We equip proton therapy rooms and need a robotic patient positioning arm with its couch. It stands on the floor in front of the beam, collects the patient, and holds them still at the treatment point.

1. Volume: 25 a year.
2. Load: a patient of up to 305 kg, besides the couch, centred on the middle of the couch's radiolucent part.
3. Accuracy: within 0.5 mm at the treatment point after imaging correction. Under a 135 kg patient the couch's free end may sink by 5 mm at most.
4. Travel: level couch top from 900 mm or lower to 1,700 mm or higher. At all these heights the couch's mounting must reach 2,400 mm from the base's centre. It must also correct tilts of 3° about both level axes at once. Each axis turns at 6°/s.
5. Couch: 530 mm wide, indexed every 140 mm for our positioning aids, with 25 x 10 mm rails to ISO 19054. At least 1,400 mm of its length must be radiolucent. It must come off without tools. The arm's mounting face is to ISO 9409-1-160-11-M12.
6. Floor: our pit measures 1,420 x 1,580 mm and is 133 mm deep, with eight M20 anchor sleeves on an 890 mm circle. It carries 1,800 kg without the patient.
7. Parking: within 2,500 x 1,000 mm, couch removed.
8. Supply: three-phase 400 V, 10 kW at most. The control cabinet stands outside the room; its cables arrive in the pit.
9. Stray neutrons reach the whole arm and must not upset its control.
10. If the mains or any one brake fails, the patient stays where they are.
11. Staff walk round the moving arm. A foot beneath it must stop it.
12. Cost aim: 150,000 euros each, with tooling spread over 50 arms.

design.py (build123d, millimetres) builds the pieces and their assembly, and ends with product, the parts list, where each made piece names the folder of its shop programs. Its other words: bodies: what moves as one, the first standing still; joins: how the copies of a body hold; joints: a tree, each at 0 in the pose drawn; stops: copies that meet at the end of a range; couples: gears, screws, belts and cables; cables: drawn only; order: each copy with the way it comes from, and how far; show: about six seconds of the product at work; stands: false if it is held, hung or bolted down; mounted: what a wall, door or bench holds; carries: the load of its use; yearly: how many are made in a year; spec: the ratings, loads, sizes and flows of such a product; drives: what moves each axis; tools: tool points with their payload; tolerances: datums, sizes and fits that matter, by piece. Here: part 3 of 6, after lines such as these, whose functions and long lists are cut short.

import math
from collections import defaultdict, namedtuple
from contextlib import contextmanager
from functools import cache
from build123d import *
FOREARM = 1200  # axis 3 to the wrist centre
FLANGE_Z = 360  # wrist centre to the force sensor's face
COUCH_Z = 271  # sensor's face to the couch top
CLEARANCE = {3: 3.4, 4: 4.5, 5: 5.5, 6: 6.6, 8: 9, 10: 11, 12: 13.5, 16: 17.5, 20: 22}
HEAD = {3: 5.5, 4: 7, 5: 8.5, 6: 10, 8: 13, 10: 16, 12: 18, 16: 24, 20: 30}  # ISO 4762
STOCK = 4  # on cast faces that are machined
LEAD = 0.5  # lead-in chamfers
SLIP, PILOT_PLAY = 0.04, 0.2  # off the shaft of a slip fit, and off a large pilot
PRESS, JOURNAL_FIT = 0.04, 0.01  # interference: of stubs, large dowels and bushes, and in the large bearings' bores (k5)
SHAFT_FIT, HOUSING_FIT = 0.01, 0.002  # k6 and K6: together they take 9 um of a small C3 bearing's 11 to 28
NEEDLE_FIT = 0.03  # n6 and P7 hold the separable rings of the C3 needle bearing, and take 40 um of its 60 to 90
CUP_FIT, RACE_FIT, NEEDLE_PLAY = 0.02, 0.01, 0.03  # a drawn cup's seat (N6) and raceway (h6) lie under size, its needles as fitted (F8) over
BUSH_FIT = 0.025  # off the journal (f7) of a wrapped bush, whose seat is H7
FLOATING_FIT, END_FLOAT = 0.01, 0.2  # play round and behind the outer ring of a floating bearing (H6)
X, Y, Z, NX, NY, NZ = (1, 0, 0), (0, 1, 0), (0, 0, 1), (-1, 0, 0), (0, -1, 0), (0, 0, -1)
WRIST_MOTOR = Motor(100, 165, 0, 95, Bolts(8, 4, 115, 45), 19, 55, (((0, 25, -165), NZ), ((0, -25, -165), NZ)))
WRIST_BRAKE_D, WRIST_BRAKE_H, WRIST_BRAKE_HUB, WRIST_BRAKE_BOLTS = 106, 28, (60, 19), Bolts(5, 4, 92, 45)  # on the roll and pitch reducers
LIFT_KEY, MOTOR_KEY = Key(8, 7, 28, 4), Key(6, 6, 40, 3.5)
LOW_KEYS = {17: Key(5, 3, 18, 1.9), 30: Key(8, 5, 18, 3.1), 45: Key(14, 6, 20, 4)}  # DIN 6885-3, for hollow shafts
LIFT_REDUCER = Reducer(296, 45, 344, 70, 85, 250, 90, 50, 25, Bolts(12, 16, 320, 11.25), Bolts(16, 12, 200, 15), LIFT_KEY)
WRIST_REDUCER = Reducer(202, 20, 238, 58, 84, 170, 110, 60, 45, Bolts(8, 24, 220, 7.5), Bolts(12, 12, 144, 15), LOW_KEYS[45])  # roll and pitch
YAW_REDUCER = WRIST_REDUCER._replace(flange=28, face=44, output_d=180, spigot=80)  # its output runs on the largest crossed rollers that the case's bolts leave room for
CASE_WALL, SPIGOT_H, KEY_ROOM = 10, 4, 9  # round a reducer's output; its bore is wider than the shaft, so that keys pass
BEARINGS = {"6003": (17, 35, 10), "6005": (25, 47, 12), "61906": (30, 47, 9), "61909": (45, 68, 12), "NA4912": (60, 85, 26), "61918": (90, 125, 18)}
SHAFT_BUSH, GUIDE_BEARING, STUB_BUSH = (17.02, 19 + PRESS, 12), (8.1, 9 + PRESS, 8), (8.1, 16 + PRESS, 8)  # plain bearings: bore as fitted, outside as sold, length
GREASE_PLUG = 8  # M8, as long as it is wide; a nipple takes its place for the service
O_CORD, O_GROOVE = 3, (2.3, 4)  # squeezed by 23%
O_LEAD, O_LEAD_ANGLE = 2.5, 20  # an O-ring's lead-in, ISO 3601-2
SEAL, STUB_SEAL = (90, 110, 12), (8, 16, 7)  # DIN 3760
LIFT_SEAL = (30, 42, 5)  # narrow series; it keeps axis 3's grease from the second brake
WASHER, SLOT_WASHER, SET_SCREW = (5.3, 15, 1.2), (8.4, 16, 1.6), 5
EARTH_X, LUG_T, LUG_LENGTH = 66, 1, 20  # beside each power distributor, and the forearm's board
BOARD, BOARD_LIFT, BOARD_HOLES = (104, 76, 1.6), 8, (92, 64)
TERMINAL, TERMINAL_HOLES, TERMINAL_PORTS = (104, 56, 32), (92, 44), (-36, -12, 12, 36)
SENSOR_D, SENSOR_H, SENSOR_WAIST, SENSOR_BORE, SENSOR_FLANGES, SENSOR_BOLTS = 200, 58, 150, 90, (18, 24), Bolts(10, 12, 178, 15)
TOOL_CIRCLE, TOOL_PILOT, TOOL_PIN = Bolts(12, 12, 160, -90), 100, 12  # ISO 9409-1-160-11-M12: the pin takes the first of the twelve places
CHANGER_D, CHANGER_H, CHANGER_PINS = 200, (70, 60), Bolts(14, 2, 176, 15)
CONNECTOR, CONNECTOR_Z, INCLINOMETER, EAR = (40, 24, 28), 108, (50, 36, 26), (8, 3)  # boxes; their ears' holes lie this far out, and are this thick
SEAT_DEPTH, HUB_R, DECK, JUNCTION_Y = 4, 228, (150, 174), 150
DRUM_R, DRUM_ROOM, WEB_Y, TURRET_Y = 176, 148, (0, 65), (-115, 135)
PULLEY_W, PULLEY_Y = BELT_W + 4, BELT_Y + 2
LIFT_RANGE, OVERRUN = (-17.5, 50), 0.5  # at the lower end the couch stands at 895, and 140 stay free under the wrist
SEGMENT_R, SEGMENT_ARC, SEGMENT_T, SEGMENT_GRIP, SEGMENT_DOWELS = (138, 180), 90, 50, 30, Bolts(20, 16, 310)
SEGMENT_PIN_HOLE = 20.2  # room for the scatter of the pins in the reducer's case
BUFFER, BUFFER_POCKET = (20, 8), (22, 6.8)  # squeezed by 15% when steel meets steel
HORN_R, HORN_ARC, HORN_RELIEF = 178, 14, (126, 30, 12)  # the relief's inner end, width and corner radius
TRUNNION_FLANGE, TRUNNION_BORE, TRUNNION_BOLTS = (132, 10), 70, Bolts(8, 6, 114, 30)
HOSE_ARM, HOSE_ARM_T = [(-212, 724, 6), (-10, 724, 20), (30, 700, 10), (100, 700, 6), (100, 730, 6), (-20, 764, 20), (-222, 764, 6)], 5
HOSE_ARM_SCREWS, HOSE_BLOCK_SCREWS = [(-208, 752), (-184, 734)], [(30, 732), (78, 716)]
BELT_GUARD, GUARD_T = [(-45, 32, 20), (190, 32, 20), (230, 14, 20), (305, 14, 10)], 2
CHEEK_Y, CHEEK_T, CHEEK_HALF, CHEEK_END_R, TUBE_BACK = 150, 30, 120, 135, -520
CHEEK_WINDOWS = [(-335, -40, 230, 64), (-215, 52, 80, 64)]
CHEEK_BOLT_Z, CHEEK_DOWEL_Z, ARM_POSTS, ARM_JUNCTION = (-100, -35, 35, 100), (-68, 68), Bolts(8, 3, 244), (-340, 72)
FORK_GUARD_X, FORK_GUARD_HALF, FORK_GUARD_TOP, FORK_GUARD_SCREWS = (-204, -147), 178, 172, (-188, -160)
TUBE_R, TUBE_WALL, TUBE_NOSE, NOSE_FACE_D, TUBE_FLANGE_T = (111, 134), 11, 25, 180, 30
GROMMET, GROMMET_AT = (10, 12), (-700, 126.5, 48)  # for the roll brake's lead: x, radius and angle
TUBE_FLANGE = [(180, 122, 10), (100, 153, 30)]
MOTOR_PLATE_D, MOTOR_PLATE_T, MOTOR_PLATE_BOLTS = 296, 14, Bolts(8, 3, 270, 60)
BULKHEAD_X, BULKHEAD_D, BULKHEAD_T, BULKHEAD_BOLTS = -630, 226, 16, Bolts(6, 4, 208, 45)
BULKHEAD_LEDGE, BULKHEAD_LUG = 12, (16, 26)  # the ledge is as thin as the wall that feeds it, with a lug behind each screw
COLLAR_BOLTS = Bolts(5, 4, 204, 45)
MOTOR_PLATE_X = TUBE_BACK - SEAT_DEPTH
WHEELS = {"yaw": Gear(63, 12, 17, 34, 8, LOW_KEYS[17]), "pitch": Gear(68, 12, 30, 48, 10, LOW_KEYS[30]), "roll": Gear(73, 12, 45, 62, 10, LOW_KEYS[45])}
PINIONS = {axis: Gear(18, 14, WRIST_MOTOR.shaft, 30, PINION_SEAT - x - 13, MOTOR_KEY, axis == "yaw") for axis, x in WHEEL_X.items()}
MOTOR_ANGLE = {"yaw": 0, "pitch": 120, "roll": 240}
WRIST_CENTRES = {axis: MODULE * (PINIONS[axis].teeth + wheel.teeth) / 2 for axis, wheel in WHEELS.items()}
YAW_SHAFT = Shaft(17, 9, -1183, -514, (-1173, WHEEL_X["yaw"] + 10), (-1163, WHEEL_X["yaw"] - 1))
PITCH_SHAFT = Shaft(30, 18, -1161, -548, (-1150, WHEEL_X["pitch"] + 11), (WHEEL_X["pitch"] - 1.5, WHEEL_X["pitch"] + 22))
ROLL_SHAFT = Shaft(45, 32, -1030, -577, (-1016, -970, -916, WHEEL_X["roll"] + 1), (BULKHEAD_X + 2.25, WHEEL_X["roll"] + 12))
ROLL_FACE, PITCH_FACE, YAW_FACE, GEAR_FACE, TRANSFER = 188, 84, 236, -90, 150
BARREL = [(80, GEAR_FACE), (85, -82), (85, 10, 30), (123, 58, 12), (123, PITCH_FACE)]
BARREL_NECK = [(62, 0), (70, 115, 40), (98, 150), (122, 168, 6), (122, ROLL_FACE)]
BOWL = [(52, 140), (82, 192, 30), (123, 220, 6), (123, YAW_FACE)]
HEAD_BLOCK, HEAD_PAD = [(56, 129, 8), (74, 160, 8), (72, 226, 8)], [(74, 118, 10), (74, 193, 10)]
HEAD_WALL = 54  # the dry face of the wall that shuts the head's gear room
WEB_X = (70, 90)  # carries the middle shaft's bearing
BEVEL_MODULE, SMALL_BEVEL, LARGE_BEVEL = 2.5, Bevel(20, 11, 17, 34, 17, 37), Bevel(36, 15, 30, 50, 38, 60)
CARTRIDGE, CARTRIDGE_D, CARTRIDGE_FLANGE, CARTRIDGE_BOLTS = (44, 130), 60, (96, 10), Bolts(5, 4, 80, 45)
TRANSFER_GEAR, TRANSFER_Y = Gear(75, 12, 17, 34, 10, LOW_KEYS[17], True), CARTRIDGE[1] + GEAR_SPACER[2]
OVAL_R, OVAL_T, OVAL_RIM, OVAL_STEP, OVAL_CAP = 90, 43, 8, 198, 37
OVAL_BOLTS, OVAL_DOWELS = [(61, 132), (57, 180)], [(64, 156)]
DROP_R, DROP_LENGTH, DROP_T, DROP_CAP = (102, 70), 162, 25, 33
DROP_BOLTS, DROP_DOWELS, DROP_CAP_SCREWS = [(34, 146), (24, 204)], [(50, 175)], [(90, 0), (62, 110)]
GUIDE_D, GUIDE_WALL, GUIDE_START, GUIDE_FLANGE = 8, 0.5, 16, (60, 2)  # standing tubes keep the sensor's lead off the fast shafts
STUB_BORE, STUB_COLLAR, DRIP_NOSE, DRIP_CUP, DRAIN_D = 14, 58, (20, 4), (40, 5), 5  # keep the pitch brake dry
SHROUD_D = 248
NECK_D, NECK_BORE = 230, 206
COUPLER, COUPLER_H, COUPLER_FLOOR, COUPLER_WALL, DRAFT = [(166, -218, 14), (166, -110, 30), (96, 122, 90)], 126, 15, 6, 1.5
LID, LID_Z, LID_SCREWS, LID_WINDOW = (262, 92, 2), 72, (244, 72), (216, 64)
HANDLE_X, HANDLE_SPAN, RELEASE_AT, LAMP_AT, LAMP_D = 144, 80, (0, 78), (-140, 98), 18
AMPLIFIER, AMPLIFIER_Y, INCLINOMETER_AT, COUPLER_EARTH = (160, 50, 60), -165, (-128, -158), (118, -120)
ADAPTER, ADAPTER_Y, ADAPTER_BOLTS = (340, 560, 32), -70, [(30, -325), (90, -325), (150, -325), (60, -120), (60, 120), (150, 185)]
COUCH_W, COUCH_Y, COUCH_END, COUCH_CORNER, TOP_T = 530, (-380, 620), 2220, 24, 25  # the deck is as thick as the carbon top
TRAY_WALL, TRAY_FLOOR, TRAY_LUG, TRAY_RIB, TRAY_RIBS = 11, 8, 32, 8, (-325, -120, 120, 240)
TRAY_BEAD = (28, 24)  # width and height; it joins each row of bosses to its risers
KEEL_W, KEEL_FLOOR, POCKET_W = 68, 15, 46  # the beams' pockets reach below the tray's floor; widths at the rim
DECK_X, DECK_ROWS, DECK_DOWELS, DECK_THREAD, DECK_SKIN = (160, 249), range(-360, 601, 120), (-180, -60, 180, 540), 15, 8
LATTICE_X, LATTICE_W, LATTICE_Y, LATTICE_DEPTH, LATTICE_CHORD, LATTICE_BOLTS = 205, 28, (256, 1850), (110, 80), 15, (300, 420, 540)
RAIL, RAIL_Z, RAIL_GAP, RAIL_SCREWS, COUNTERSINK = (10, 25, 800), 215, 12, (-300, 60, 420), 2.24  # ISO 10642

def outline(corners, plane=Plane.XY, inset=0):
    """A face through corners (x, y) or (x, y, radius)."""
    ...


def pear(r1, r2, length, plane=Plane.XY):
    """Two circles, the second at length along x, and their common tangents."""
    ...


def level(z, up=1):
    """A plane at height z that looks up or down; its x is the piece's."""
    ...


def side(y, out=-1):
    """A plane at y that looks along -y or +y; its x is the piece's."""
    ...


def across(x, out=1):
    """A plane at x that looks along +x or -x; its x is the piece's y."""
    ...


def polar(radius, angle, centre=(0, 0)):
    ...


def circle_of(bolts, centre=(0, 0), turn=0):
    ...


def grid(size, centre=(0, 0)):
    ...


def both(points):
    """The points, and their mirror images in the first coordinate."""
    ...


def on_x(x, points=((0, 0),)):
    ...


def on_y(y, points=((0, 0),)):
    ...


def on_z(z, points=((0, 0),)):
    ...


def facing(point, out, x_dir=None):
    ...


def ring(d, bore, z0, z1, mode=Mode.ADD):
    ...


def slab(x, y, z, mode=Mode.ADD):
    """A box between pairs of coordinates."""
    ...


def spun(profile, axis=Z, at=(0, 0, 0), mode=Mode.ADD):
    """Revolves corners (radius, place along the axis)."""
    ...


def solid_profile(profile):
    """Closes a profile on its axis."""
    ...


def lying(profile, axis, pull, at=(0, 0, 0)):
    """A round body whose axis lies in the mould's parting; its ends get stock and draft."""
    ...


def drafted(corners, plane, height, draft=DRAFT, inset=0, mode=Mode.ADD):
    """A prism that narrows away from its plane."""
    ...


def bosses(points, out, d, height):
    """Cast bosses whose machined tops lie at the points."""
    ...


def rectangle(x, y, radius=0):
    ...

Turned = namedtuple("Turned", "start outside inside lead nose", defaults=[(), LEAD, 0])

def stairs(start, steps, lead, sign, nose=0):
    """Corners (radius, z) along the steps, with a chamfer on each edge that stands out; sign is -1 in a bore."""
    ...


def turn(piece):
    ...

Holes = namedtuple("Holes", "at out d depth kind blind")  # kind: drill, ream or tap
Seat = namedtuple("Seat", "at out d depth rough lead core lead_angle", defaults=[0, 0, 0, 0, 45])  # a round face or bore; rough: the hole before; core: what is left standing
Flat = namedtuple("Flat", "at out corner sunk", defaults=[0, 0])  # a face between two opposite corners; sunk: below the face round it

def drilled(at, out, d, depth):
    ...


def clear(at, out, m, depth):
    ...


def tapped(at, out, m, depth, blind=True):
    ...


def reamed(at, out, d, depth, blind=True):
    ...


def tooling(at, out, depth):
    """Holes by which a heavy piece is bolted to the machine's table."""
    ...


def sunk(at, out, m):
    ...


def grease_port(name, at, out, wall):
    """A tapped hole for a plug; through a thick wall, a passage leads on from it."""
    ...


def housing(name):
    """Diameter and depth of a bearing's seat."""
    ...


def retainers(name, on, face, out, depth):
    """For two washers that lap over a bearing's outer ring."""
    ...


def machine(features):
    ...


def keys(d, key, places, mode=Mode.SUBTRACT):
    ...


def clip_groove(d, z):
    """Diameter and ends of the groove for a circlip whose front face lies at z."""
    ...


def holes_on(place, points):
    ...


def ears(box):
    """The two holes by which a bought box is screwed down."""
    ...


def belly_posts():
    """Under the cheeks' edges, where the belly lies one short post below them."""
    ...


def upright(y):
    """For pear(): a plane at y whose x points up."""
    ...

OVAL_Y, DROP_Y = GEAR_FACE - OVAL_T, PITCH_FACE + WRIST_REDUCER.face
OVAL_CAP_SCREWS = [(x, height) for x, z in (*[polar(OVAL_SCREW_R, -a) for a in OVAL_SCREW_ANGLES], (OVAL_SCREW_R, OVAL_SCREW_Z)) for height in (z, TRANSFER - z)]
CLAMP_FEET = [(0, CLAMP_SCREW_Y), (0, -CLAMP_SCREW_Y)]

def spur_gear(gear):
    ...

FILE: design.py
LIFT_SHAFT_TURNING = Turned(PULLEY_Y - PULLEY_W, [(25 - SLIP, -1), (25 + SHAFT_FIT, 12), (LIFT_SEAL[0], 19.5), (25 - SLIP, 66)])  # z is the turret's y
LIFT_SHAFT_KEYS = (-55, -22, 44)  # pulley, brake, reducer


@cache
def make_lift_shaft():
    with BuildPart() as shaft:
        turn(LIFT_SHAFT_TURNING)
        keys(LIFT_REDUCER.bore, LIFT_KEY, LIFT_SHAFT_KEYS)
    return shaft.part


@cache
def make_hose_arm():
    face = WEB_Y[1] + HOSE_ARM_T
    with BuildPart() as arm:
        extrude(outline(HOSE_ARM, side(face)), HOSE_ARM_T)
        machine({"turret": clear(on_y(face, HOSE_ARM_SCREWS), Y, 6, HOSE_ARM_T), "block": drilled(on_y(face, HOSE_BLOCK_SCREWS), Y, 5, HOSE_ARM_T)})
    return arm.part


# z = 0 is the cheek's outer face
TRUNNION_END = CHEEK_Y + CHEEK_T + TURRET_Y[0] - 1
TRUNNION_TURNING = Turned(-TRUNNION_FLANGE[1], [(TRUNNION_FLANGE[0], 0), (BEARINGS["61918"][0] + JOURNAL_FIT, TRUNNION_END)], [(TRUNNION_BORE, TRUNNION_END)], 1)
TRUNNION_CUTS = {"screws": clear(on_z(-TRUNNION_FLANGE[1], circle_of(TRUNNION_BOLTS)), NZ, 8, TRUNNION_FLANGE[1])}


@cache
def make_trunnion():
    with BuildPart() as trunnion:
        turn(TRUNNION_TURNING)
        machine(TRUNNION_CUTS)
    return trunnion.part


# z = 0 is the face of the reducer's flange; the segment's ends lie on the x and the y axis
SEGMENT_TURN, BUFFER_R = Rot(0, 0, -SEGMENT_ARC / 2), sum(SEGMENT_R) / 2
SEGMENT_BOLTS, SEGMENT_PINS = circle_of(LIFT_REDUCER.case_bolts)[:4], circle_of(SEGMENT_DOWELS)[1:4]
BUFFER_Z = LIFT_REDUCER.face - LIFT_REDUCER.flange + CHEEK_T / 2
BUFFER_SEATS = {f"buffer {k + 1}": Seat(on_z(BUFFER_Z, [polar(BUFFER_R, a)]), out, *BUFFER_POCKET) for k, (a, out) in enumerate(((0, NY), (SEGMENT_ARC, NX)))}
SEGMENT_CUTS = {"heads": Seat(on_z(SEGMENT_T, SEGMENT_BOLTS), Z, HEAD[12] + 2, SEGMENT_T - SEGMENT_GRIP), "bolts": clear(on_z(SEGMENT_T, SEGMENT_BOLTS), Z, 12, SEGMENT_T),
                "dowels": reamed(on_z(SEGMENT_T, SEGMENT_PINS), Z, SEGMENT_PIN_HOLE, SEGMENT_T, False), **BUFFER_SEATS}
LIFT_CASE_PINS = reamed(*holes_on(SEGMENT_TURN * Pos(0, 0, LIFT_REDUCER.flange), SEGMENT_PINS), SEGMENT_DOWELS.m - PRESS, 20)


def segment_blank(stock=0):
    with BuildSketch() as blank:
        Circle(SEGMENT_R[1])
        Circle(SEGMENT_R[0], mode=Mode.SUBTRACT)
        add(outline(rectangle(*[(-stock, SEGMENT_R[1] + 1)] * 2)), mode=Mode.INTERSECT)
    return blank.face()


@cache
def make_stop_segment():
    """Axis 3's stop, between the drive cheek's horns. The peak torque puts 100 kN on it;
    three hardened pins take that into the reducer's case, and the reducer's main bearing closes the loop. The screws place the segment;
    in a crash it slips onto the pins, any one of which bears the whole load (560 MPa in shear) until the others meet."""
    with BuildPart() as segment:
        extrude(segment_blank(), SEGMENT_T, Z)
        machine(SEGMENT_CUTS)
    return segment.part


# ================================================================ forearm
HORNS = {s: s * (SEGMENT_ARC / 2 + OVERRUN) + end for s, end in zip((-1, 1), LIFT_RANGE)}  # the lower and the upper horn's face, as angles from the rear


def horn_reliefs():
    """The milled pockets whose straight sides are the horns' faces."""
    root, width, corner = HORN_RELIEF
    return [side(CHEEK_Y) * (Rot(0, 0, angle) * outline(rectangle((root, HORN_R + 2 * corner), (0, -s * width), corner))) for s, angle in HORNS.items()]


def cheek_blank(hand, stock=0):
    with BuildSketch() as blank:
        add(outline(rectangle((TUBE_BACK - stock, 0), (-CHEEK_HALF, CHEEK_HALF))))
        Circle(CHEEK_END_R)
        fillet(blank.vertices().filter_by_position(Axis.X, -100, -1), 150)
        if hand > 0:
            add([outline([(0, 0), polar(HORN_R, angle - 2 * s), (*polar(HORN_R, angle + s * HORN_ARC), 30), (-CHEEK_END_R, s * CHEEK_HALF)]) for s, angle in HORNS.items()])
        Circle(LIFT_REDUCER.spigot / 2 - STOCK, mode=Mode.SUBTRACT)
        for x, z, length, height in CHEEK_WINDOWS:
            with Locations((x, z)):
                RectangleRounded(length, height, 25, mode=Mode.SUBTRACT)
    return blank.face()


ARM_CLAMP = side(-CHEEK_Y - CHEEK_T).location * Rot(0, 0, math.degrees(math.atan(CHEEK_WINDOWS[1][1] / CHEEK_WINDOWS[1][0]))) * Pos(-150, 0, 0)


def cheek_cuts(hand):
    inner, outer, out, back = hand * CHEEK_Y, hand * (CHEEK_Y + CHEEK_T), (0, hand, 0), (0, -hand, 0)
    middle = (inner + outer) / 2
    cuts = {"pilot": Seat(on_y(inner), back, LIFT_REDUCER.spigot, CHEEK_T + 0.5, LIFT_REDUCER.spigot - 2 * STOCK - 2, LEAD),
            "tooling": tooling(on_y(inner, [(-475, 0), (-140, 95), (-140, -95)]), back, CHEEK_T),
            "posts": tapped(on_y(outer, circle_of(ARM_POSTS)), out, 8, 16),
            "tube": tapped(on_x(TUBE_BACK, [(middle, z) for z in CHEEK_BOLT_Z]), NX, 16, 33),
            "dowels": reamed(on_x(TUBE_BACK, [(middle, z) for z in CHEEK_DOWEL_Z]), NX, 10, 15),
            "belly": tapped([(belly_posts()[0][0], middle, -CHEEK_HALF)], NZ, 8, 16),
            "earth": tapped(on_y(inner, [(ARM_JUNCTION[0] + EARTH_X, ARM_JUNCTION[1])]), back, 5, 13),
            **{f"guard {k + 1}": tapped([(x, middle, s * CHEEK_HALF) for x in FORK_GUARD_SCREWS], (0, 0, s), 5, 12) for k, s in enumerate((1, -1))}}
    if hand > 0:
        return {**cuts, "reducer": clear(on_y(inner, circle_of(LIFT_REDUCER.output_bolts)), back, 16, CHEEK_T),
                "board": tapped(on_y(inner, grid(BOARD_HOLES, ARM_JUNCTION)), back, 3, 8)}
    return {**cuts, "trunnion": tapped(on_y(outer, circle_of(TRUNNION_BOLTS)), out, 8, 18),
            "clamp": tapped(*holes_on(ARM_CLAMP, CLAMP_FEET), 5, 12),
            "terminal": tapped(on_y(inner, grid(TERMINAL_HOLES, ARM_JUNCTION)[2:]), back, 4, 10)}


def cheek(hand):
    with BuildPart() as piece:
        extrude(side(hand * CHEEK_Y) * cheek_blank(hand), CHEEK_T, (0, hand, 0))
        if hand > 0:
            extrude(horn_reliefs(), CHEEK_T, Y, mode=Mode.SUBTRACT)
        machine(cheek_cuts(hand))
    return piece.part


@cache
def make_drive_cheek():
    return cheek(1)


@cache
def make_support_cheek():
    return cheek(-1)


FORK_GUARD_CUTS = {"screws": clear(on_z(CHEEK_HALF + GUARD_T, [(x, s * (CHEEK_Y + CHEEK_T / 2)) for x in FORK_GUARD_SCREWS for s in (1, -1)]), Z, 5, GUARD_T)}


@cache
def make_fork_guard():
    """Shuts the forearm between the cheeks' edges and the covers, 5 off the turret's tongue."""
    t, (back, lip) = GUARD_T, FORK_GUARD_X
    section = [(lip, CHEEK_HALF), (back, CHEEK_HALF, 2 * t), (back, FORK_GUARD_TOP), (back + t, FORK_GUARD_TOP), (back + t, CHEEK_HALF + t, t), (lip, CHEEK_HALF + t)]
    with BuildPart() as guard:
        extrude(outline(section, Plane.XZ), FORK_GUARD_HALF, both=True)
        machine(FORK_GUARD_CUTS)
    return guard.part


TUBE_FRONT = ROLL_FACE + WRIST_REDUCER.face - FOREARM
MOTOR_PLATE_SCREWS = [p for turn_by in (-12, 12) for p in circle_of(MOTOR_PLATE_BOLTS, turn=turn_by)]  # x is up
TUBE_BOLTS = both([(CHEEK_Y + CHEEK_T / 2, z) for z in CHEEK_BOLT_Z])
TUBE_CUTS = {
    "back": Flat(on_x(TUBE_BACK, [(-185, -158), (185, 158)]), X),
    "plate seat": Seat(on_x(TUBE_BACK), X, MOTOR_PLATE_D, SEAT_DEPTH, 240, LEAD),
    "bulkhead seat": Seat(on_x(BULKHEAD_X + SEAT_DEPTH), X, BULKHEAD_D, SEAT_DEPTH, 184, LEAD),
    "nose": Seat(on_x(TUBE_FRONT), NX, 2 * TUBE_R[0] + 6, rough=98),
    "pilot": Seat(on_x(TUBE_FRONT), NX, WRIST_REDUCER.spigot, TUBE_NOSE + STOCK + 0.5, 98, LEAD),
    "nose back": Seat(on_x(TUBE_FRONT + TUBE_NOSE), X, NOSE_FACE_D),
    **{f"bolt face {k + 1}": Flat(on_x(TUBE_BACK - TUBE_FLANGE_T, [(s * 152, -140), (s * 185, 140)]), NX) for k, s in enumerate((1, -1))},
    "reducer": clear(on_x(TUBE_FRONT, circle_of(WRIST_REDUCER.output_bolts)), NX, 12, TUBE_NOSE),
    "collar": tapped(on_x(TUBE_FRONT, circle_of(COLLAR_BOLTS)), NX, 5, 10),
    "cheeks": clear(on_x(TUBE_BACK, TUBE_BOLTS), X, 16, TUBE_FLANGE_T),
    "lead": drilled(on_x(GROMMET_AT[0], [polar(*GROMMET_AT[1:])]), (0, *polar(1, GROMMET_AT[2])), GROMMET[0], GROMMET[1] + 1),
    "dowels": reamed(on_x(TUBE_BACK, both([(CHEEK_Y + CHEEK_T / 2, z) for z in CHEEK_DOWEL_Z])), X, 10, TUBE_FLANGE_T, False),
    "plate": tapped(on_x(MOTOR_PLATE_X, [p[::-1] for p in MOTOR_PLATE_SCREWS]), X, 8, 14),
    "bulkhead": tapped(on_x(BULKHEAD_X, circle_of(BULKHEAD_BOLTS)), X, 6, 12)}


@cache
def tube_pattern():
    with BuildPart() as pattern:
        spun(solid_profile([(TUBE_R[0], TUBE_FRONT - STOCK), (TUBE_R[1], TUBE_BACK - TUBE_FLANGE_T - 11, 12), (TUBE_R[1] + 14, TUBE_BACK - TUBE_FLANGE_T + 5)]), X)
        corners = both([*[(y, -z, r) for y, z, r in TUBE_FLANGE[::-1]], *TUBE_FLANGE])
        drafted(corners, across(TUBE_BACK + STOCK), -TUBE_FLANGE_T - STOCK - 2)
    return pattern.part


@cache
def tube_room():
    front, back, nose, ledge = TUBE_FRONT - 60, TUBE_BACK + 60, TUBE_FRONT + TUBE_NOSE, BULKHEAD_X + SEAT_DEPTH
    with BuildPart() as room:
        bore, land = WRIST_REDUCER.spigot / 2 - STOCK, NOSE_FACE_D / 2
        spun([(0, front), (bore - 2, front), (bore, nose + STOCK), (land - 4, nose + STOCK), (land, nose - 1), (TUBE_R[0] - TUBE_WALL, nose - 1, 8),
              (118, ledge - 50), (119, ledge - BULKHEAD_LEDGE, 4), (94, ledge - BULKHEAD_LEDGE), (94, ledge), (121, ledge, 3), (122, TUBE_BACK + STOCK), (120, back), (0, back)], X)
        with BuildSketch(across(ledge)):
            with PolarLocations(BULKHEAD_D / 2, BULKHEAD_BOLTS.count, BULKHEAD_BOLTS.start):
                SlotCenterToCenter(BULKHEAD_D - BULKHEAD_BOLTS.circle, BULKHEAD_LUG[0])
        extrude(amount=-BULKHEAD_LUG[1], mode=Mode.SUBTRACT)
    return room.part


@cache
def make_forearm_tube():
    with BuildPart() as tube:
        add(tube_pattern())
        add(tube_room(), mode=Mode.SUBTRACT)
        machine(TUBE_CUTS)
    return tube.part


BULKHEAD_TURNING = Turned(0, [(BULKHEAD_D - PILOT_PLAY, BULKHEAD_T)], [(62, BULKHEAD_T - BEARINGS["61909"][2]), (housing("61909")[0], BULKHEAD_T)])
BULKHEAD_CUTS = {"screws": clear(on_z(BULKHEAD_T, circle_of(BULKHEAD_BOLTS)), Z, 6, BULKHEAD_T), "retainers": retainers("61909", on_z, BULKHEAD_T, Z, BULKHEAD_T)}


@cache
def make_bulkhead():
    with BuildPart() as bulkhead:
        turn(BULKHEAD_TURNING)
        machine(BULKHEAD_CUTS)
    return bulkhead.part


MOTOR_PLATE_TURNING = Turned(0, [(MOTOR_PLATE_D - PILOT_PLAY, MOTOR_PLATE_T)], [housing("6003"), (29, MOTOR_PLATE_T)])
MOTOR_CENTRES = [polar(WRIST_CENTRES[axis], a) for axis, a in MOTOR_ANGLE.items()]
MOTOR_PLATE_CUTS = {
    "pilots": Seat(on_z(MOTOR_PLATE_T, MOTOR_CENTRES), Z, WRIST_MOTOR.pilot, 4, 0, LEAD),
    "pinions": Seat(on_z(MOTOR_PLATE_T - 4, MOTOR_CENTRES), Z, 48, MOTOR_PLATE_T - 3.5),
    "motors": tapped(on_z(MOTOR_PLATE_T, [p for at, a in zip(MOTOR_CENTRES, MOTOR_ANGLE.values()) for p in circle_of(WRIST_MOTOR.bolts, at, a)]),
                     Z, 8, MOTOR_PLATE_T, False),
    **grease_port("grease", on_z(MOTOR_PLATE_T, [polar(110, 60), polar(110, 180)]), Z, MOTOR_PLATE_T),
    "retainers": retainers("6003", on_z, 0, NZ, MOTOR_PLATE_T),
    "screws": clear(on_z(MOTOR_PLATE_T, MOTOR_PLATE_SCREWS), Z, 8, MOTOR_PLATE_T)}


@cache
def make_motor_plate():
    with BuildPart() as plate:
        turn(MOTOR_PLATE_TURNING)
        machine(MOTOR_PLATE_CUTS)
    return plate.part


def shaft_cuts(shaft):
    """The seat of the bearing that carries the next shaft inside; z is the forearm's x."""
    if shaft is PITCH_SHAFT:
        return {"Shaft bush": Seat(on_z(shaft.front), NZ, SHAFT_BUSH[1] - PRESS, SHAFT_BUSH[2], lead=LEAD)}
    return {"Needle bearing HK3012": Seat(on_z(shaft.back), Z, *housing("HK3012"), lead=LEAD)} if shaft is ROLL_SHAFT else {}


def shaft_steps(shaft):
    """Ground to k6 for the ball bearings; the yaw shaft's nose runs in its bush at f7, the pitch shaft's tail on its needles at h6."""
    seat = shaft.d + SHAFT_FIT
    if shaft is YAW_SHAFT:
        return [(shaft.d - BUSH_FIT, PITCH_SHAFT.front + 2 * SHAFT_BUSH[2]), (seat, shaft.back)]
    return [(seat, WEB_X[1] - FOREARM + 5), (shaft.d - RACE_FIT, shaft.back)] if shaft is PITCH_SHAFT else [(seat, shaft.back)]


def drive_shaft(shaft):
    with BuildPart() as piece:
        spun([*stairs(shaft.front, shaft_steps(shaft), LEAD, 1), (shaft.bore / 2, shaft.back), (shaft.bore / 2, shaft.front)])
        keys(shaft.d, LOW_KEYS[shaft.d], shaft.keys)
        for z in shaft.clips:
            ring(shaft.d + 1, *clip_groove(shaft.d, z), Mode.SUBTRACT)
        machine(shaft_cuts(shaft))
    return piece.part


@cache
def make_roll_shaft():
    return drive_shaft(ROLL_SHAFT)


@cache
def make_pitch_shaft():
    return drive_shaft(PITCH_SHAFT)


@cache
def make_yaw_shaft():
    return drive_shaft(YAW_SHAFT)


@cache
def make_wrist_pinion():
    return spur_gear(PINIONS["yaw"])


@cache
def make_pitch_pinion():
    return spur_gear(PINIONS["pitch"])

@cache
def make_roll_pinion():
    return spur_gear(PINIONS["roll"])


@cache
def make_roll_wheel():
    return spur_gear(WHEELS["roll"])


@cache
def make_pitch_wheel():
    return spur_gear(WHEELS["pitch"])


@cache
def make_yaw_wheel():
    return spur_gear(WHEELS["yaw"])


# ================================================================ wrist
def reducer_seat(name, reducer, on, face, out):
    return {f"{name} face": Seat(on(face), out, 252, rough=176),
            f"{name} pilot": Seat(on(face), out, reducer.pilot, reducer.back + 1, 176, 1),
            name: tapped(on(face, circle_of(reducer.case_bolts)), out, 8, 14)}


ROLL_HOUSING_PORTS = {f"{room} grease {k + 1}": tapped([(x, y, s * z)], (0, 0, s), GREASE_PLUG, 18, False)
                      for room, x, y, z in (("barrel", 0, -30, BARREL[1][0]), ("neck", 104, 0, 69.5)) for k, s in enumerate((1, -1))}
ROLL_HOUSING_CUTS = {
    **reducer_seat("roll", WRIST_REDUCER, on_x, ROLL_FACE, X), **reducer_seat("pitch", WRIST_REDUCER, on_y, PITCH_FACE, Y),
    "bearing seat": Seat(on_x(WEB_X[1]), X, *housing("61906"), 38, LEAD),
    "retainers": retainers("61906", on_x, WEB_X[1], X, 13)._replace(blind=True),
    "gear face": Seat(on_y(GEAR_FACE), NY, 170, rough=50),
    "cartridge bore": Seat(on_y(GEAR_FACE), NY, CARTRIDGE_D, 26, 50, LEAD),
    "cartridge": tapped(on_y(GEAR_FACE, circle_of(CARTRIDGE_BOLTS)), NY, 5, 10)}


@cache
def roll_housing_pattern():
    with BuildPart() as pattern:
        lying(BARREL, Y, Z)
        lying(BARREL_NECK, X, Z)
    return pattern.part


@cache
def roll_housing_room():
    r = WRIST_REDUCER.pilot / 2 - STOCK
    with BuildPart() as room:
        lying([(26, GEAR_FACE - 45), (26, GEAR_FACE + 24), (68, GEAR_FACE + 24, 10), (68, 40, 20), (r, PITCH_FACE - 23), (r, PITCH_FACE + 60)], Y, Z)
        lying([(20, 30), (20, WEB_X[1]), (52, WEB_X[1], 8), (56, 122, 20), (r, ROLL_FACE - 23), (r, ROLL_FACE + 60)], X, Z)
    return room.part


@cache
def make_roll_housing():
    with BuildPart() as piece:
        add(roll_housing_pattern())
        add(roll_housing_room(), mode=Mode.SUBTRACT)
        machine({**ROLL_HOUSING_CUTS, **ROLL_HOUSING_PORTS})
    return piece.part


HEAD_PORTS = {f"grease {k + 1}": tapped([(s * 50, -38, TRANSFER - 8)], (s, 0, 0), GREASE_PLUG, 21, False) for k, s in enumerate((1, -1))}
HEAD_LEAD = {"lead": drilled(on_y(HEAD_WALL, [(0, TRANSFER)]), Y, GROMMET[0], GROMMET[1] + 1)}
HEAD_CUTS = {
    **reducer_seat("yaw", YAW_REDUCER, on_z, YAW_FACE, Z),
    "drive face": Flat(on_y(DROP_Y, [(-80, 120), (80, 232)]), Y),
    "gear face": Flat(on_y(GEAR_FACE, [(-92, 94), (92, OVAL_STEP + 1)]), NY, 10),
    "cartridge bore": Seat(on_y(GEAR_FACE, [(0, TRANSFER)]), NY, CARTRIDGE_D, 34, 50, LEAD),
    "cartridge": tapped(on_y(GEAR_FACE, circle_of(CARTRIDGE_BOLTS, (0, TRANSFER))), NY, 5, 10),
    "gear cheek": tapped(on_y(GEAR_FACE, both(OVAL_BOLTS)), NY, 10, 16),
    "gear dowels": reamed(on_y(GEAR_FACE, both(OVAL_DOWELS)), NY, 10, 15),
    "drive cheek": tapped(on_y(DROP_Y, both(DROP_BOLTS)), Y, 16, 23),
    "drive dowels": reamed(on_y(DROP_Y, both(DROP_DOWELS)), Y, 20 - PRESS, 20)}


@cache
def head_pattern():
    with BuildPart() as pattern:
        for corners, y0, y1 in ((HEAD_BLOCK, 0, DROP_Y + STOCK / 2), (HEAD_PAD, GEAR_FACE - STOCK / 2, -62)):
            sections = [[(0, corners[0][1] - 2), *half, (0, corners[-1][1] + 2)] for half in (corners, both(corners)[:len(corners) - 1:-1])]
            with BuildPart():
                extrude([outline(s, side(y0 - STOCK)) for s in sections], y1 - y0 + 2 * STOCK, Y)
                plan = [(0, y0 - 2), (80, y0), (80, y1), (0, y1 + 2), (-80, y1), (-80, y0)]
                extrude(outline(plan), YAW_FACE, mode=Mode.INTERSECT)
        lying([(50, GEAR_FACE), (50, 8, 30), (22, 52)], Y, X, (0, 0, TRANSFER))
        lying(BOWL, Z, X)
    return pattern.part


@cache
def head_room():
    r = WRIST_REDUCER.pilot / 2 - STOCK
    with BuildPart() as room:
        lying([(34, TRANSFER - 2), (38, 186, 10), (r, YAW_FACE - 22), (r, YAW_FACE + 60)], Z, X)
        lying([(26, GEAR_FACE - 45), (26, -60), (32, -57), (32, -8, 6), (13, 16), (13, HEAD_WALL - GROMMET[1] - STOCK / 2)], Y, X, (0, 0, TRANSFER))
    return room.part


@cache
def head_pocket():
    """The dry way of the sensor's lead, from the gear room's wall to the pitch cheek."""
    with BuildPart() as room:
        spun(solid_profile([(13, HEAD_WALL), (13, DROP_Y - 40)]), Y, (0, 0, TRANSFER))
        lying([(13, DROP_Y - 50), (13, DROP_Y + 80)], Y, X, (0, 0, TRANSFER))
        for top, start in ((182, HEAD_WALL), (198, 88)):
            extrude(outline(rectangle((-50, 50), (TRANSFER - 3, top), 16), side(start)), DROP_Y - 36 - start, Y)
    return room.part


@cache
def make_wrist_head():
    with BuildPart() as head:
        add(head_pattern())
        add([head_room(), head_pocket()], mode=Mode.SUBTRACT)
        machine({**HEAD_CUTS, **HEAD_PORTS, **HEAD_LEAD})
    return head.part


SUPPORT_DEPTH = CARTRIDGE_FLANGE[1] + 2  # from the gear face to the needle bearing, on which the couch's moment puts up to 24 kN
GLAND_Y = GEAR_FACE - SUPPORT_DEPTH - END_FLOAT  # the upper cartridge's shoulder shuts an O-ring in
GLAND_FLOOR = GLAND_Y - O_LEAD - O_GROOVE[1]
GEAR_CHEEK_CUTS = {
    "barrel relief": Seat(on_y(GEAR_FACE), Y, 2 * OVAL_R + 8, 2),
    "flange room": Seat(on_y(GEAR_FACE), Y, CARTRIDGE_FLANGE[0] + 3, CARTRIDGE_FLANGE[1] + 1),
    "bearing seat": Seat(on_y(GEAR_FACE - CARTRIDGE_FLANGE[1] - 1), Y, BEARINGS["NA4912"][1] - NEEDLE_FIT, BEARINGS["NA4912"][2] + 1, 0, LEAD),
    "shaft way": Seat(on_y(GEAR_FACE - CARTRIDGE_FLANGE[1] - 1), Y, 76, OVAL_T - CARTRIDGE_FLANGE[1] - 0.5),
    "upper flange room": Seat(on_y(GEAR_FACE, [(0, TRANSFER)]), Y, CARTRIDGE_FLANGE[0] + 3, GEAR_FACE - GLAND_Y),
    "gland": Seat(on_y(GLAND_Y, [(0, TRANSFER)]), Y, CARTRIDGE_D + 2 * O_GROOVE[0], GLAND_Y - GLAND_FLOOR, lead=O_LEAD, lead_angle=O_LEAD_ANGLE),
    "upper shaft way": Seat(on_y(GLAND_FLOOR, [(0, TRANSFER)]), Y, CARTRIDGE_D + 0.4, GLAND_FLOOR - OVAL_Y + 0.5),
    "heads": sunk(on_y(OVAL_Y, both(OVAL_BOLTS)), NY, 10),
    "bolts": clear(on_y(OVAL_Y, both(OVAL_BOLTS)), NY, 10, OVAL_T),
    "dowels": reamed(on_y(OVAL_Y, both(OVAL_DOWELS)), NY, 10, OVAL_T, False),
    "cap": tapped(on_y(OVAL_Y, both(OVAL_CAP_SCREWS)), NY, 4, 10)}


@cache
def make_gear_cheek():
    with BuildPart() as piece:
        extrude(pear(OVAL_R, OVAL_R, TRANSFER, upright(GEAR_FACE)), OVAL_T, NY)
        slab((-OVAL_R, OVAL_R), (OVAL_Y + OVAL_RIM, GEAR_FACE), (OVAL_STEP, TRANSFER + OVAL_R), Mode.SUBTRACT)  # clears the head's rim
        machine(GEAR_CHEEK_CUTS)
    return piece.part


CONNECTOR_PLACE = facing((0, DROP_Y + DROP_T, CONNECTOR_Z), Y, X)
PITCH_CHEEK_CUTS = {
    "pilot": Seat(on_y(DROP_Y), NY, WRIST_REDUCER.spigot, DROP_T + 0.5, WRIST_REDUCER.spigot - 2 * STOCK - 2, LEAD),
    "reducer": clear(on_y(DROP_Y, circle_of(WRIST_REDUCER.output_bolts)), NY, 12, DROP_T),
    "head": clear(on_y(DROP_Y, both(DROP_BOLTS)), NY, 16, DROP_T),
    "dowels": reamed(on_y(DROP_Y, both(DROP_DOWELS)), NY, 20, DROP_T, False),
    "connector": tapped(*holes_on(CONNECTOR_PLACE, ears(CONNECTOR)), 4, 10),
    "lead": drilled(on_y(DROP_Y, [(0, TRANSFER)]), NY, 24, DROP_T),
    "cap": tapped(on_y(DROP_Y + DROP_T, both(DROP_CAP_SCREWS)), Y, 4, 10)}


@cache
def pitch_cheek_blank():
    with BuildPart() as blank:
        extrude(pear(*DROP_R, DROP_LENGTH, upright(DROP_Y)), DROP_T, Y)
        machine({"brake": drilled(on_y(DROP_Y), NY, WRIST_REDUCER.spigot - 2 * STOCK, DROP_T)})
    return blank.part


@cache
def make_pitch_cheek():
    with BuildPart() as piece:
        add(pitch_cheek_blank())
        machine(PITCH_CHEEK_CUTS)
    return piece.part


# The turned pieces of the bevel trains count z from their cones' apex.
CARTRIDGE_BEARINGS = (CARTRIDGE[0], CARTRIDGE[1] - BEARINGS["6003"][2])
CARTRIDGE_TOP = CARTRIDGE_FLANGE[1] - GEAR_FACE
CARTRIDGE_TURNING = Turned(CARTRIDGE[0], [(CARTRIDGE_D - SLIP, -GEAR_FACE), (CARTRIDGE_FLANGE[0], CARTRIDGE_TOP), (66, SUPPORT_DEPTH - GEAR_FACE), (CARTRIDGE_D + NEEDLE_FIT, CARTRIDGE[1])],
                           [(housing("6003")[0], CARTRIDGE[0] + 10), (29, CARTRIDGE_BEARINGS[1] - END_FLOAT), (BEARINGS["6003"][1] + FLOATING_FIT, CARTRIDGE[1])], nose=O_LEAD)
CARTRIDGE_CUTS = {"heads": sunk(on_z(CARTRIDGE_TOP, circle_of(CARTRIDGE_BOLTS)), Z, 5), "screws": clear(on_z(CARTRIDGE_TOP, circle_of(CARTRIDGE_BOLTS)), Z, 5, CARTRIDGE_FLANGE[1])}


@cache
def make_cartridge():
    with BuildPart() as cartridge:
        turn(CARTRIDGE_TURNING)
        machine(CARTRIDGE_CUTS)
    return cartridge.part


PITCH_INPUT, YAW_INPUT = PITCH_FACE - WRIST_REDUCER.back, YAW_FACE - TRANSFER - YAW_REDUCER.back
BRAKE_Z = WRIST_REDUCER.face + SPIGOT_H  # from the seat of its reducer
STUB_END = PITCH_FACE + BRAKE_Z + WRIST_BRAKE_HUB[1]
# each with its keyseats: diameter and z
CROSS_SHAFT = (Turned(SMALL_BEVEL.front, [(17 + SHAFT_FIT, CARTRIDGE[0] + 10), (21, CARTRIDGE_BEARINGS[1]), (17 + SHAFT_FIT, TRANSFER_Y + 22)]),
               [(17, SMALL_BEVEL.front + 10), (17, TRANSFER_Y + 11)])
PITCH_STUB = (Turned(LARGE_BEVEL.front, [(30, LARGE_BEVEL.back), (STUB_COLLAR, PITCH_INPUT), (45 + PRESS, PITCH_INPUT + 40), (45 - SLIP, STUB_END),
                                         (DRIP_NOSE[0], STUB_END + DRIP_NOSE[1])], [(STUB_BORE, STUB_END + DRIP_NOSE[1])]),
              [(30, LARGE_BEVEL.front + 11), (45, PITCH_INPUT + 20), (45, PITCH_INPUT + 62), (45, STUB_END - 12)])
YAW_STUB = (Turned(SMALL_BEVEL.front, [(17, SMALL_BEVEL.back), (28, YAW_INPUT - 4), (52, YAW_INPUT), (45 + PRESS, YAW_INPUT + 40)], [(9, YAW_INPUT + 40)]),
            [(17, SMALL_BEVEL.front + 10), (45, YAW_INPUT + 20)])
# A lip seal, and behind it a bush that centres the guide tube, shut the pitch stub's bore against the barrel's grease; its collar covers the reducer's keyway.
PITCH_STUB_CUTS = {"seal seat": Seat(on_z(LARGE_BEVEL.front), NZ, STUB_SEAL[1], STUB_SEAL[2] + STUB_BUSH[2], lead=LEAD)}


def keyed_shaft(turning, keyseats, cuts=None):
    with BuildPart() as shaft:
        turn(turning)
        for d, z in keyseats:
            keys(d, LOW_KEYS[d], [z])
        machine(cuts or {})
    return shaft.part


@cache
def make_cross_shaft():
    return keyed_shaft(*CROSS_SHAFT)


@cache
def make_pitch_stub():
    return keyed_shaft(*PITCH_STUB, PITCH_STUB_CUTS)


@cache
def make_yaw_stub():
    return keyed_shaft(*YAW_STUB)


@cache
def make_transfer_gear():
    return spur_gear(TRANSFER_GEAR)


# z = 0 is the flange's underside; the small step fits the motor plate, the large one the yaw reducer
GUIDE_BUSH_TURNING = Turned(-8, [(MOTOR_PLATE_TURNING.inside[-1][0] - SLIP, -5), (WRIST_REDUCER.bore + KEY_ROOM - SLIP, 0), GUIDE_FLANGE], [(GUIDE_D + 0.1, GUIDE_FLANGE[1])])
GUIDE_SEATS = {"Long guide": FOREARM + MOTOR_PLATE_X + MOTOR_PLATE_T - GUIDE_BUSH_TURNING.outside[0][1], "Pitch guide": PITCH_FACE + BRAKE_Z + WRIST_BRAKE_H,
               "Short guide": YAW_FACE - TRANSFER + YAW_REDUCER.face + SPIGOT_H}
GUIDES = {name: seat + GUIDE_FLANGE[1] - GUIDE_START for name, seat in GUIDE_SEATS.items()}  # lengths


@cache
def make_guide_bush():
    with BuildPart() as piece:
        turn(GUIDE_BUSH_TURNING)
    return piece.part


DRAIN_BUSH_TURNING = GUIDE_BUSH_TURNING._replace(outside=GUIDE_BUSH_TURNING.outside[1:])
DRAIN_BUSH_CUTS = {"cup": Seat(on_z(DRAIN_BUSH_TURNING.start), NZ, *DRIP_CUP, lead=LEAD),
                   "drain": Holes([(1 - DRIP_CUP[0] / 2, 0, GUIDE_FLANGE[1])], Z, DRAIN_D, 7, "drill", True)}


@cache
def make_drain_bush():
    """Holds the pitch guide. Should the stub's seal weep, the oil drips into this cup, beyond the brake's disc, and leaves by the drain; x is up."""
    with BuildPart() as piece:
        turn(DRAIN_BUSH_TURNING)
        machine(DRAIN_BUSH_CUTS)
    return piece.part


def guide_tube(length):
    with BuildPart() as tube:
        ring(GUIDE_D, GUIDE_D - 2 * GUIDE_WALL, 0, length)
    return tube.part


@cache
def make_long_guide():
    return guide_tube(GUIDES["Long guide"])


@cache
def make_pitch_guide():
    return guide_tube(GUIDES["Pitch guide"])


@cache
def make_short_guide():
    return guide_tube(GUIDES["Short guide"])


SHROUD_CUTS = {f"set screw {k + 1}": tapped(on_z(9, [polar(SHROUD_D / 2, 120 * k)]), (*polar(1, 120 * k), 0), 5, SET_SCREW + 1, False) for k in range(3)}


def shroud_turning(reducer):
    top = reducer.face - 5
    return Turned(0, [(SHROUD_D, top)], [(reducer.flange_d + 0.2, top - 2.5), (reducer.output_d + 2 * CASE_WALL + 2, top)], 1)


def shroud(reducer):
    """The white ring over a wrist reducer's flange."""
    with BuildPart() as piece:
        turn(shroud_turning(reducer))
        machine(SHROUD_CUTS)
    return piece.part


@cache
def make_shroud():
    return shroud(YAW_REDUCER)


@cache
def make_long_shroud():
    return shroud(WRIST_REDUCER)


NECK_Z, SENSOR_Z = YAW_FACE + YAW_REDUCER.face, FLANGE_Z - SENSOR_H
SENSOR_DOWEL, TOOL_DOWEL, TOOL_BOLTS = [(SENSOR_BOLTS.circle / 2, 0)], circle_of(TOOL_CIRCLE)[:1], circle_of(TOOL_CIRCLE)[1:]
NECK_TURNING = Turned(NECK_Z, [(NECK_D, FLANGE_Z - 2)], [(YAW_REDUCER.spigot, SENSOR_Z), (SENSOR_D, SENSOR_Z + 4), (NECK_BORE, FLANGE_Z - 2)])
NECK_CUTS = {"heads": sunk(on_z(SENSOR_Z, circle_of(YAW_REDUCER.output_bolts)), Z, 12),
             "reducer": clear(on_z(SENSOR_Z, circle_of(YAW_REDUCER.output_bolts)), Z, 12, SENSOR_Z - NECK_Z),
             "dowel": reamed(on_z(SENSOR_Z, SENSOR_DOWEL), Z, 10, 15),
             "sensor": tapped(on_z(SENSOR_Z, circle_of(SENSOR_BOLTS)), Z, 10, SENSOR_Z - NECK_Z, False)}


@cache
def make_neck():
    with BuildPart() as neck:
        turn(NECK_TURNING)
        machine(NECK_CUTS)
    return neck.part


# ================================================================ coupler and couch
def leaning(point, out):
    """On a wall that leans outward by the draft from the level of this point: x is level, y runs up the wall."""
    return facing(point, out, Vector(Z).cross(Vector(out))) * Rot(DRAFT, 0, 0)


LID_PLACE = leaning((0, COUPLER[0][1], 0), NY) * Pos(0, LID_Z, 0)
HANDLE_FEET = grid((2 * HANDLE_X, HANDLE_SPAN))
LAMP_PLACE = leaning((COUPLER[0][0], LAMP_AT[0], 0), X) * Pos(0, LAMP_AT[1], 0)
AMPLIFIER_PLACE, INCLINOMETER_PLACE = Pos(0, AMPLIFIER_Y, COUPLER_FLOOR + 2), Pos(*INCLINOMETER_AT, COUPLER_FLOOR + 2) * Rot(0, 0, 90)
COUPLER_CUTS = {
    "foot": Flat(on_z(0, [(-172, -224), (172, 128)]), NZ),
    "pilot": Seat(on_z(0), NZ, TOOL_PILOT, COUPLER_FLOOR + STOCK + 0.5, 0, LEAD),
    "changer seat": Seat(on_z(COUPLER_FLOOR), Z, CHANGER_D + 2, rough=TOOL_PILOT - 2),
    "earth face": Seat(on_z(COUPLER_FLOOR, [(COUPLER_EARTH[0] + 6, COUPLER_EARTH[1])]), Z, 30),
    "bolts": clear(on_z(0, TOOL_BOLTS), NZ, 12, COUPLER_FLOOR + 2),
    "dowel": reamed(on_z(0, TOOL_DOWEL), NZ, TOOL_PIN, COUPLER_FLOOR + 2, False),
    "amplifier": tapped(*holes_on(AMPLIFIER_PLACE, ears(AMPLIFIER)), 4, 10),
    "inclinometer": tapped(*holes_on(INCLINOMETER_PLACE, ears(INCLINOMETER)), 4, 10),
    "earth": tapped(on_z(COUPLER_FLOOR, [COUPLER_EARTH]), Z, 5, 10.5),
    "lamp": tapped(*holes_on(LAMP_PLACE, [(0, 0)]), 8, COUPLER_WALL, False),
    "lid": tapped(*holes_on(LID_PLACE, grid(LID_SCREWS)), 4, COUPLER_WALL, False),
    "handles": clear(*holes_on(LID_PLACE, HANDLE_FEET), 4, COUPLER_WALL),
    "release": drilled(on_x(145, [RELEASE_AT]), X, 18, 25)}


def coupler_hull():
    with BuildPart() as hull:
        drafted(both(COUPLER), level(-STOCK), COUPLER_H + STOCK, -DRAFT, STOCK * math.tan(math.radians(DRAFT)))
    return hull.part


@cache
def coupler_casting():
    floor = COUPLER_FLOOR + 2
    with BuildPart() as casting:
        add(coupler_hull())
        with BuildPart(mode=Mode.SUBTRACT) as room:
            drafted(both(COUPLER), level(floor), COUPLER_H, -DRAFT, COUPLER_WALL - floor * math.tan(math.radians(DRAFT)))
            fillet(room.edges().group_by(Axis.Z)[0], 4)
        with BuildSketch(Plane(LID_PLACE)):
            RectangleRounded(*LID_WINDOW, 8)
        extrude(amount=2 * COUPLER_WALL, both=True, mode=Mode.SUBTRACT)
    return casting.part


@cache
def make_coupler_housing():
    with BuildPart() as piece:
        add(coupler_casting())
        machine(COUPLER_CUTS)
    return piece.part


@cache
def make_coupler_lid():
    with BuildPart() as lid:
        with BuildSketch():
            RectangleRounded(*LID[:2], 5)
            with GridLocations(*LID_SCREWS, 2, 2):
                Circle(CLEARANCE[4] / 2, mode=Mode.SUBTRACT)
        extrude(amount=LID[2])
    return lid.part


ADAPTER_Z = COUPLER_FLOOR + sum(CHANGER_H)
TRAY_Z, TOP_Z = ADAPTER_Z + ADAPTER[2], COUCH_Z - TOP_T
ADAPTER_CUTS = {"pilot": Seat(on_z(ADAPTER_Z), NZ, TOOL_PILOT, 5, 0, LEAD), "dowel": reamed(on_z(ADAPTER_Z, TOOL_DOWEL), NZ, TOOL_PIN, 16),
                "heads": sunk(on_z(TRAY_Z, TOOL_BOLTS), Z, 12), "changer": clear(on_z(TRAY_Z, TOOL_BOLTS), Z, 12, ADAPTER[2]),
                "couch": clear(on_z(TRAY_Z, both(ADAPTER_BOLTS)), Z, 12, ADAPTER[2])}


def adapter_outline():
    return rectangle((-ADAPTER[0] / 2, ADAPTER[0] / 2), (ADAPTER_Y - ADAPTER[1] / 2, ADAPTER_Y + ADAPTER[1] / 2), 8)


@cache
def make_couch_adapter():
    with BuildPart() as adapter:
        extrude(outline(adapter_outline(), level(ADAPTER_Z)), ADAPTER[2])
        machine(ADAPTER_CUTS)
    return adapter.part


RAIL_PLACES = [leaning((s * COUCH_W / 2, RAIL_SCREWS[1], TOP_Z + STOCK), (s, 0, 0)) * Pos(0, RAIL_Z - TOP_Z - STOCK, 0) for s in (1, -1)]
RAIL_HOLES = [(y - RAIL_SCREWS[1], 0) for y in RAIL_SCREWS]
# Tray and deck are screwed and dowelled into one closed box. Each beam's root keeps its full depth, and is clamped between its pocket's floor and the deck.
# The rated load gives 35 MPa in the casting (a factor of over 6), and the head end droops 8; 3.5 under a patient of 135 kg.
LATTICE_SEAT = TOP_Z - LATTICE_DEPTH[0]
KEEL_Y, KEEL_Z, DECK_HEAD_Z = TRAY_RIBS[-1] - TRAY_WALL, LATTICE_SEAT - KEEL_FLOOR, TRAY_Z + 14
LATTICE_SCREWS = both([(LATTICE_X, y) for y in LATTICE_BOLTS])
DECK_SCREWS, DECK_PINS = both([(x, y) for x in DECK_X for y in DECK_ROWS]), both([(DECK_X[1], y) for y in DECK_DOWELS])
TRAY_CUTS = {
    "foot": Flat(on_z(TRAY_Z, [(-280, COUCH_Y[0] - 15), (280, KEEL_Y - 12)]), NZ, 10),
    "top": Flat(on_z(TOP_Z, [(-270, COUCH_Y[0] - 5), (270, COUCH_Y[1] + 5)]), Z),
    **{f"beam seat {k + 1}": Flat(on_z(LATTICE_SEAT, [(x - LATTICE_W / 2 - 1.5, LATTICE_Y[0] - 8), (x + LATTICE_W / 2 + 1.5, COUCH_Y[1] + 15)]), Z, 10)
       for k, x in enumerate((LATTICE_X, -LATTICE_X))},
    "deck heads": Seat(on_z(TRAY_Z - STOCK, DECK_SCREWS), NZ, HEAD[10] + 4, DECK_HEAD_Z - TRAY_Z + STOCK),
    **{f"keel {k + 1}": Flat(on_z(KEEL_Z, [(x - KEEL_W / 2, KEEL_Y), (x + KEEL_W / 2, COUCH_Y[1])]), NZ) for k, x in enumerate((LATTICE_X, -LATTICE_X))},
    "tooling": tooling(on_z(TRAY_Z + TRAY_FLOOR, both([(100, -220), (100, 40), (100, 420)])), Z, TRAY_FLOOR + STOCK),
    "adapter": tapped(on_z(TRAY_Z, both(ADAPTER_BOLTS)), NZ, 12, 26),
    "beams": clear(on_z(KEEL_Z, LATTICE_SCREWS), NZ, 10, KEEL_FLOOR),
    "deck": clear(on_z(DECK_HEAD_Z, DECK_SCREWS), NZ, 10, TOP_Z - DECK_HEAD_Z),
    "dowels": reamed(on_z(TRAY_Z - STOCK, DECK_PINS), NZ, 12, TOP_Z - TRAY_Z + STOCK, False),  # the reamer goes on into the screwed-on deck
    **{f"rail {k + 1}": tapped(*holes_on(place, RAIL_HOLES), 8, 16) for k, place in enumerate(RAIL_PLACES)}}


def tray_hull():
    top = TOP_Z + STOCK
    with BuildPart() as hull:
        drafted(rectangle((-COUCH_W / 2, COUCH_W / 2), COUCH_Y, COUCH_CORNER), level(top), TRAY_Z - STOCK - top)
        for x in (LATTICE_X, -LATTICE_X):
            drafted(rectangle((x - KEEL_W / 2, x + KEEL_W / 2), (KEEL_Y, COUCH_Y[1]), 10), level(top), KEEL_Z - STOCK - top)
    return hull.part


@cache
def tray_casting():
    """A ribbed tray with two webs along it and a pocket for each beam."""
    top, floor, inside, rib = TOP_Z + STOCK, TRAY_Z + TRAY_FLOOR, COUCH_W / 2 - TRAY_WALL, TRAY_RIB / 2
    ribs = [COUCH_Y[0] + TRAY_WALL - rib, *TRAY_RIBS, COUCH_Y[1] - TRAY_WALL + rib]
    with BuildPart() as casting:
        add(tray_hull())
        with BuildPart(mode=Mode.SUBTRACT) as rooms:
            for y0, y1 in zip(ribs, ribs[1:]):
                front = y0 == TRAY_RIBS[-1]  # here the underside stays as cast
                web, half = (LATTICE_X, POCKET_W / 2 + TRAY_RIB) if front else (DECK_X[0], rib)
                for span in ((-inside, -web - half), (half - web, web - half), (web + half, inside)):
                    drafted(rectangle(span, (y0 + rib, y1 - rib), 8), level(top), floor - front * STOCK - top)
            fillet([edge for face in rooms.faces().filter_by_position(Axis.Z, 0, floor + 1) for edge in face.edges()], 4)
        for x in (s * x for x in DECK_X for s in (1, -1)):
            drafted(rectangle((x - TRAY_BEAD[0] / 2, x + TRAY_BEAD[0] / 2), (DECK_ROWS[0], DECK_ROWS[-1]), 4), level(TRAY_Z), TRAY_BEAD[1])
        bosses(on_z(TRAY_Z + 34, both(ADAPTER_BOLTS)), Z, 30, 32)
        spots = sorted({*DECK_SCREWS, *DECK_PINS, *both([(DECK_X[1], y) for y in RAIL_SCREWS])})
        bosses(on_z(TOP_Z, [(x, y) for x, y in spots if y <= TRAY_RIBS[-1]]), Z, 30, TOP_Z - TRAY_Z)
        for x, y in spots:
            if y > TRAY_RIBS[-1]:  # beside a pocket, a boss runs on squarely into its wall
                x0, x1 = sorted((x, math.copysign(LATTICE_X, x)))
                drafted(rectangle((x0 - TRAY_LUG / 2, x1 + TRAY_LUG / 2), (y - TRAY_LUG / 2, y + TRAY_LUG / 2), 12), level(TRAY_Z), top - TRAY_Z)
        add(tray_hull(), mode=Mode.INTERSECT)
        for x in (LATTICE_X, -LATTICE_X):
            drafted(rectangle((x - POCKET_W / 2, x + POCKET_W / 2), (TRAY_RIBS[-1] + rib, COUCH_Y[1] + 20), 10), level(top), LATTICE_SEAT + STOCK - top, mode=Mode.SUBTRACT)
    return casting.part


@cache
def make_couch_base():
    with BuildPart() as base:
        add(tray_casting())
        machine(TRAY_CUTS)
    return base.part


DECK_LANDS, DECK_LAND = (DECK_ROWS[0], *TRAY_RIBS[1:], DECK_ROWS[-1]), 16  # the deck keeps its thickness this far round the rows of screws, and over the beams
DECK_POCKETS = [*[[(DECK_LAND - DECK_X[0], y0 + DECK_LAND / 2), (DECK_X[0] - DECK_LAND, y1 - DECK_LAND / 2)] for y0, y1 in zip(DECK_LANDS, DECK_LANDS[1:])],
                *[[(s * (DECK_X[0] + DECK_LAND), DECK_ROWS[0] + DECK_LAND / 2), (s * (DECK_X[1] - DECK_LAND), TRAY_RIBS[-1] - DECK_LAND)] for s in (1, -1)]]
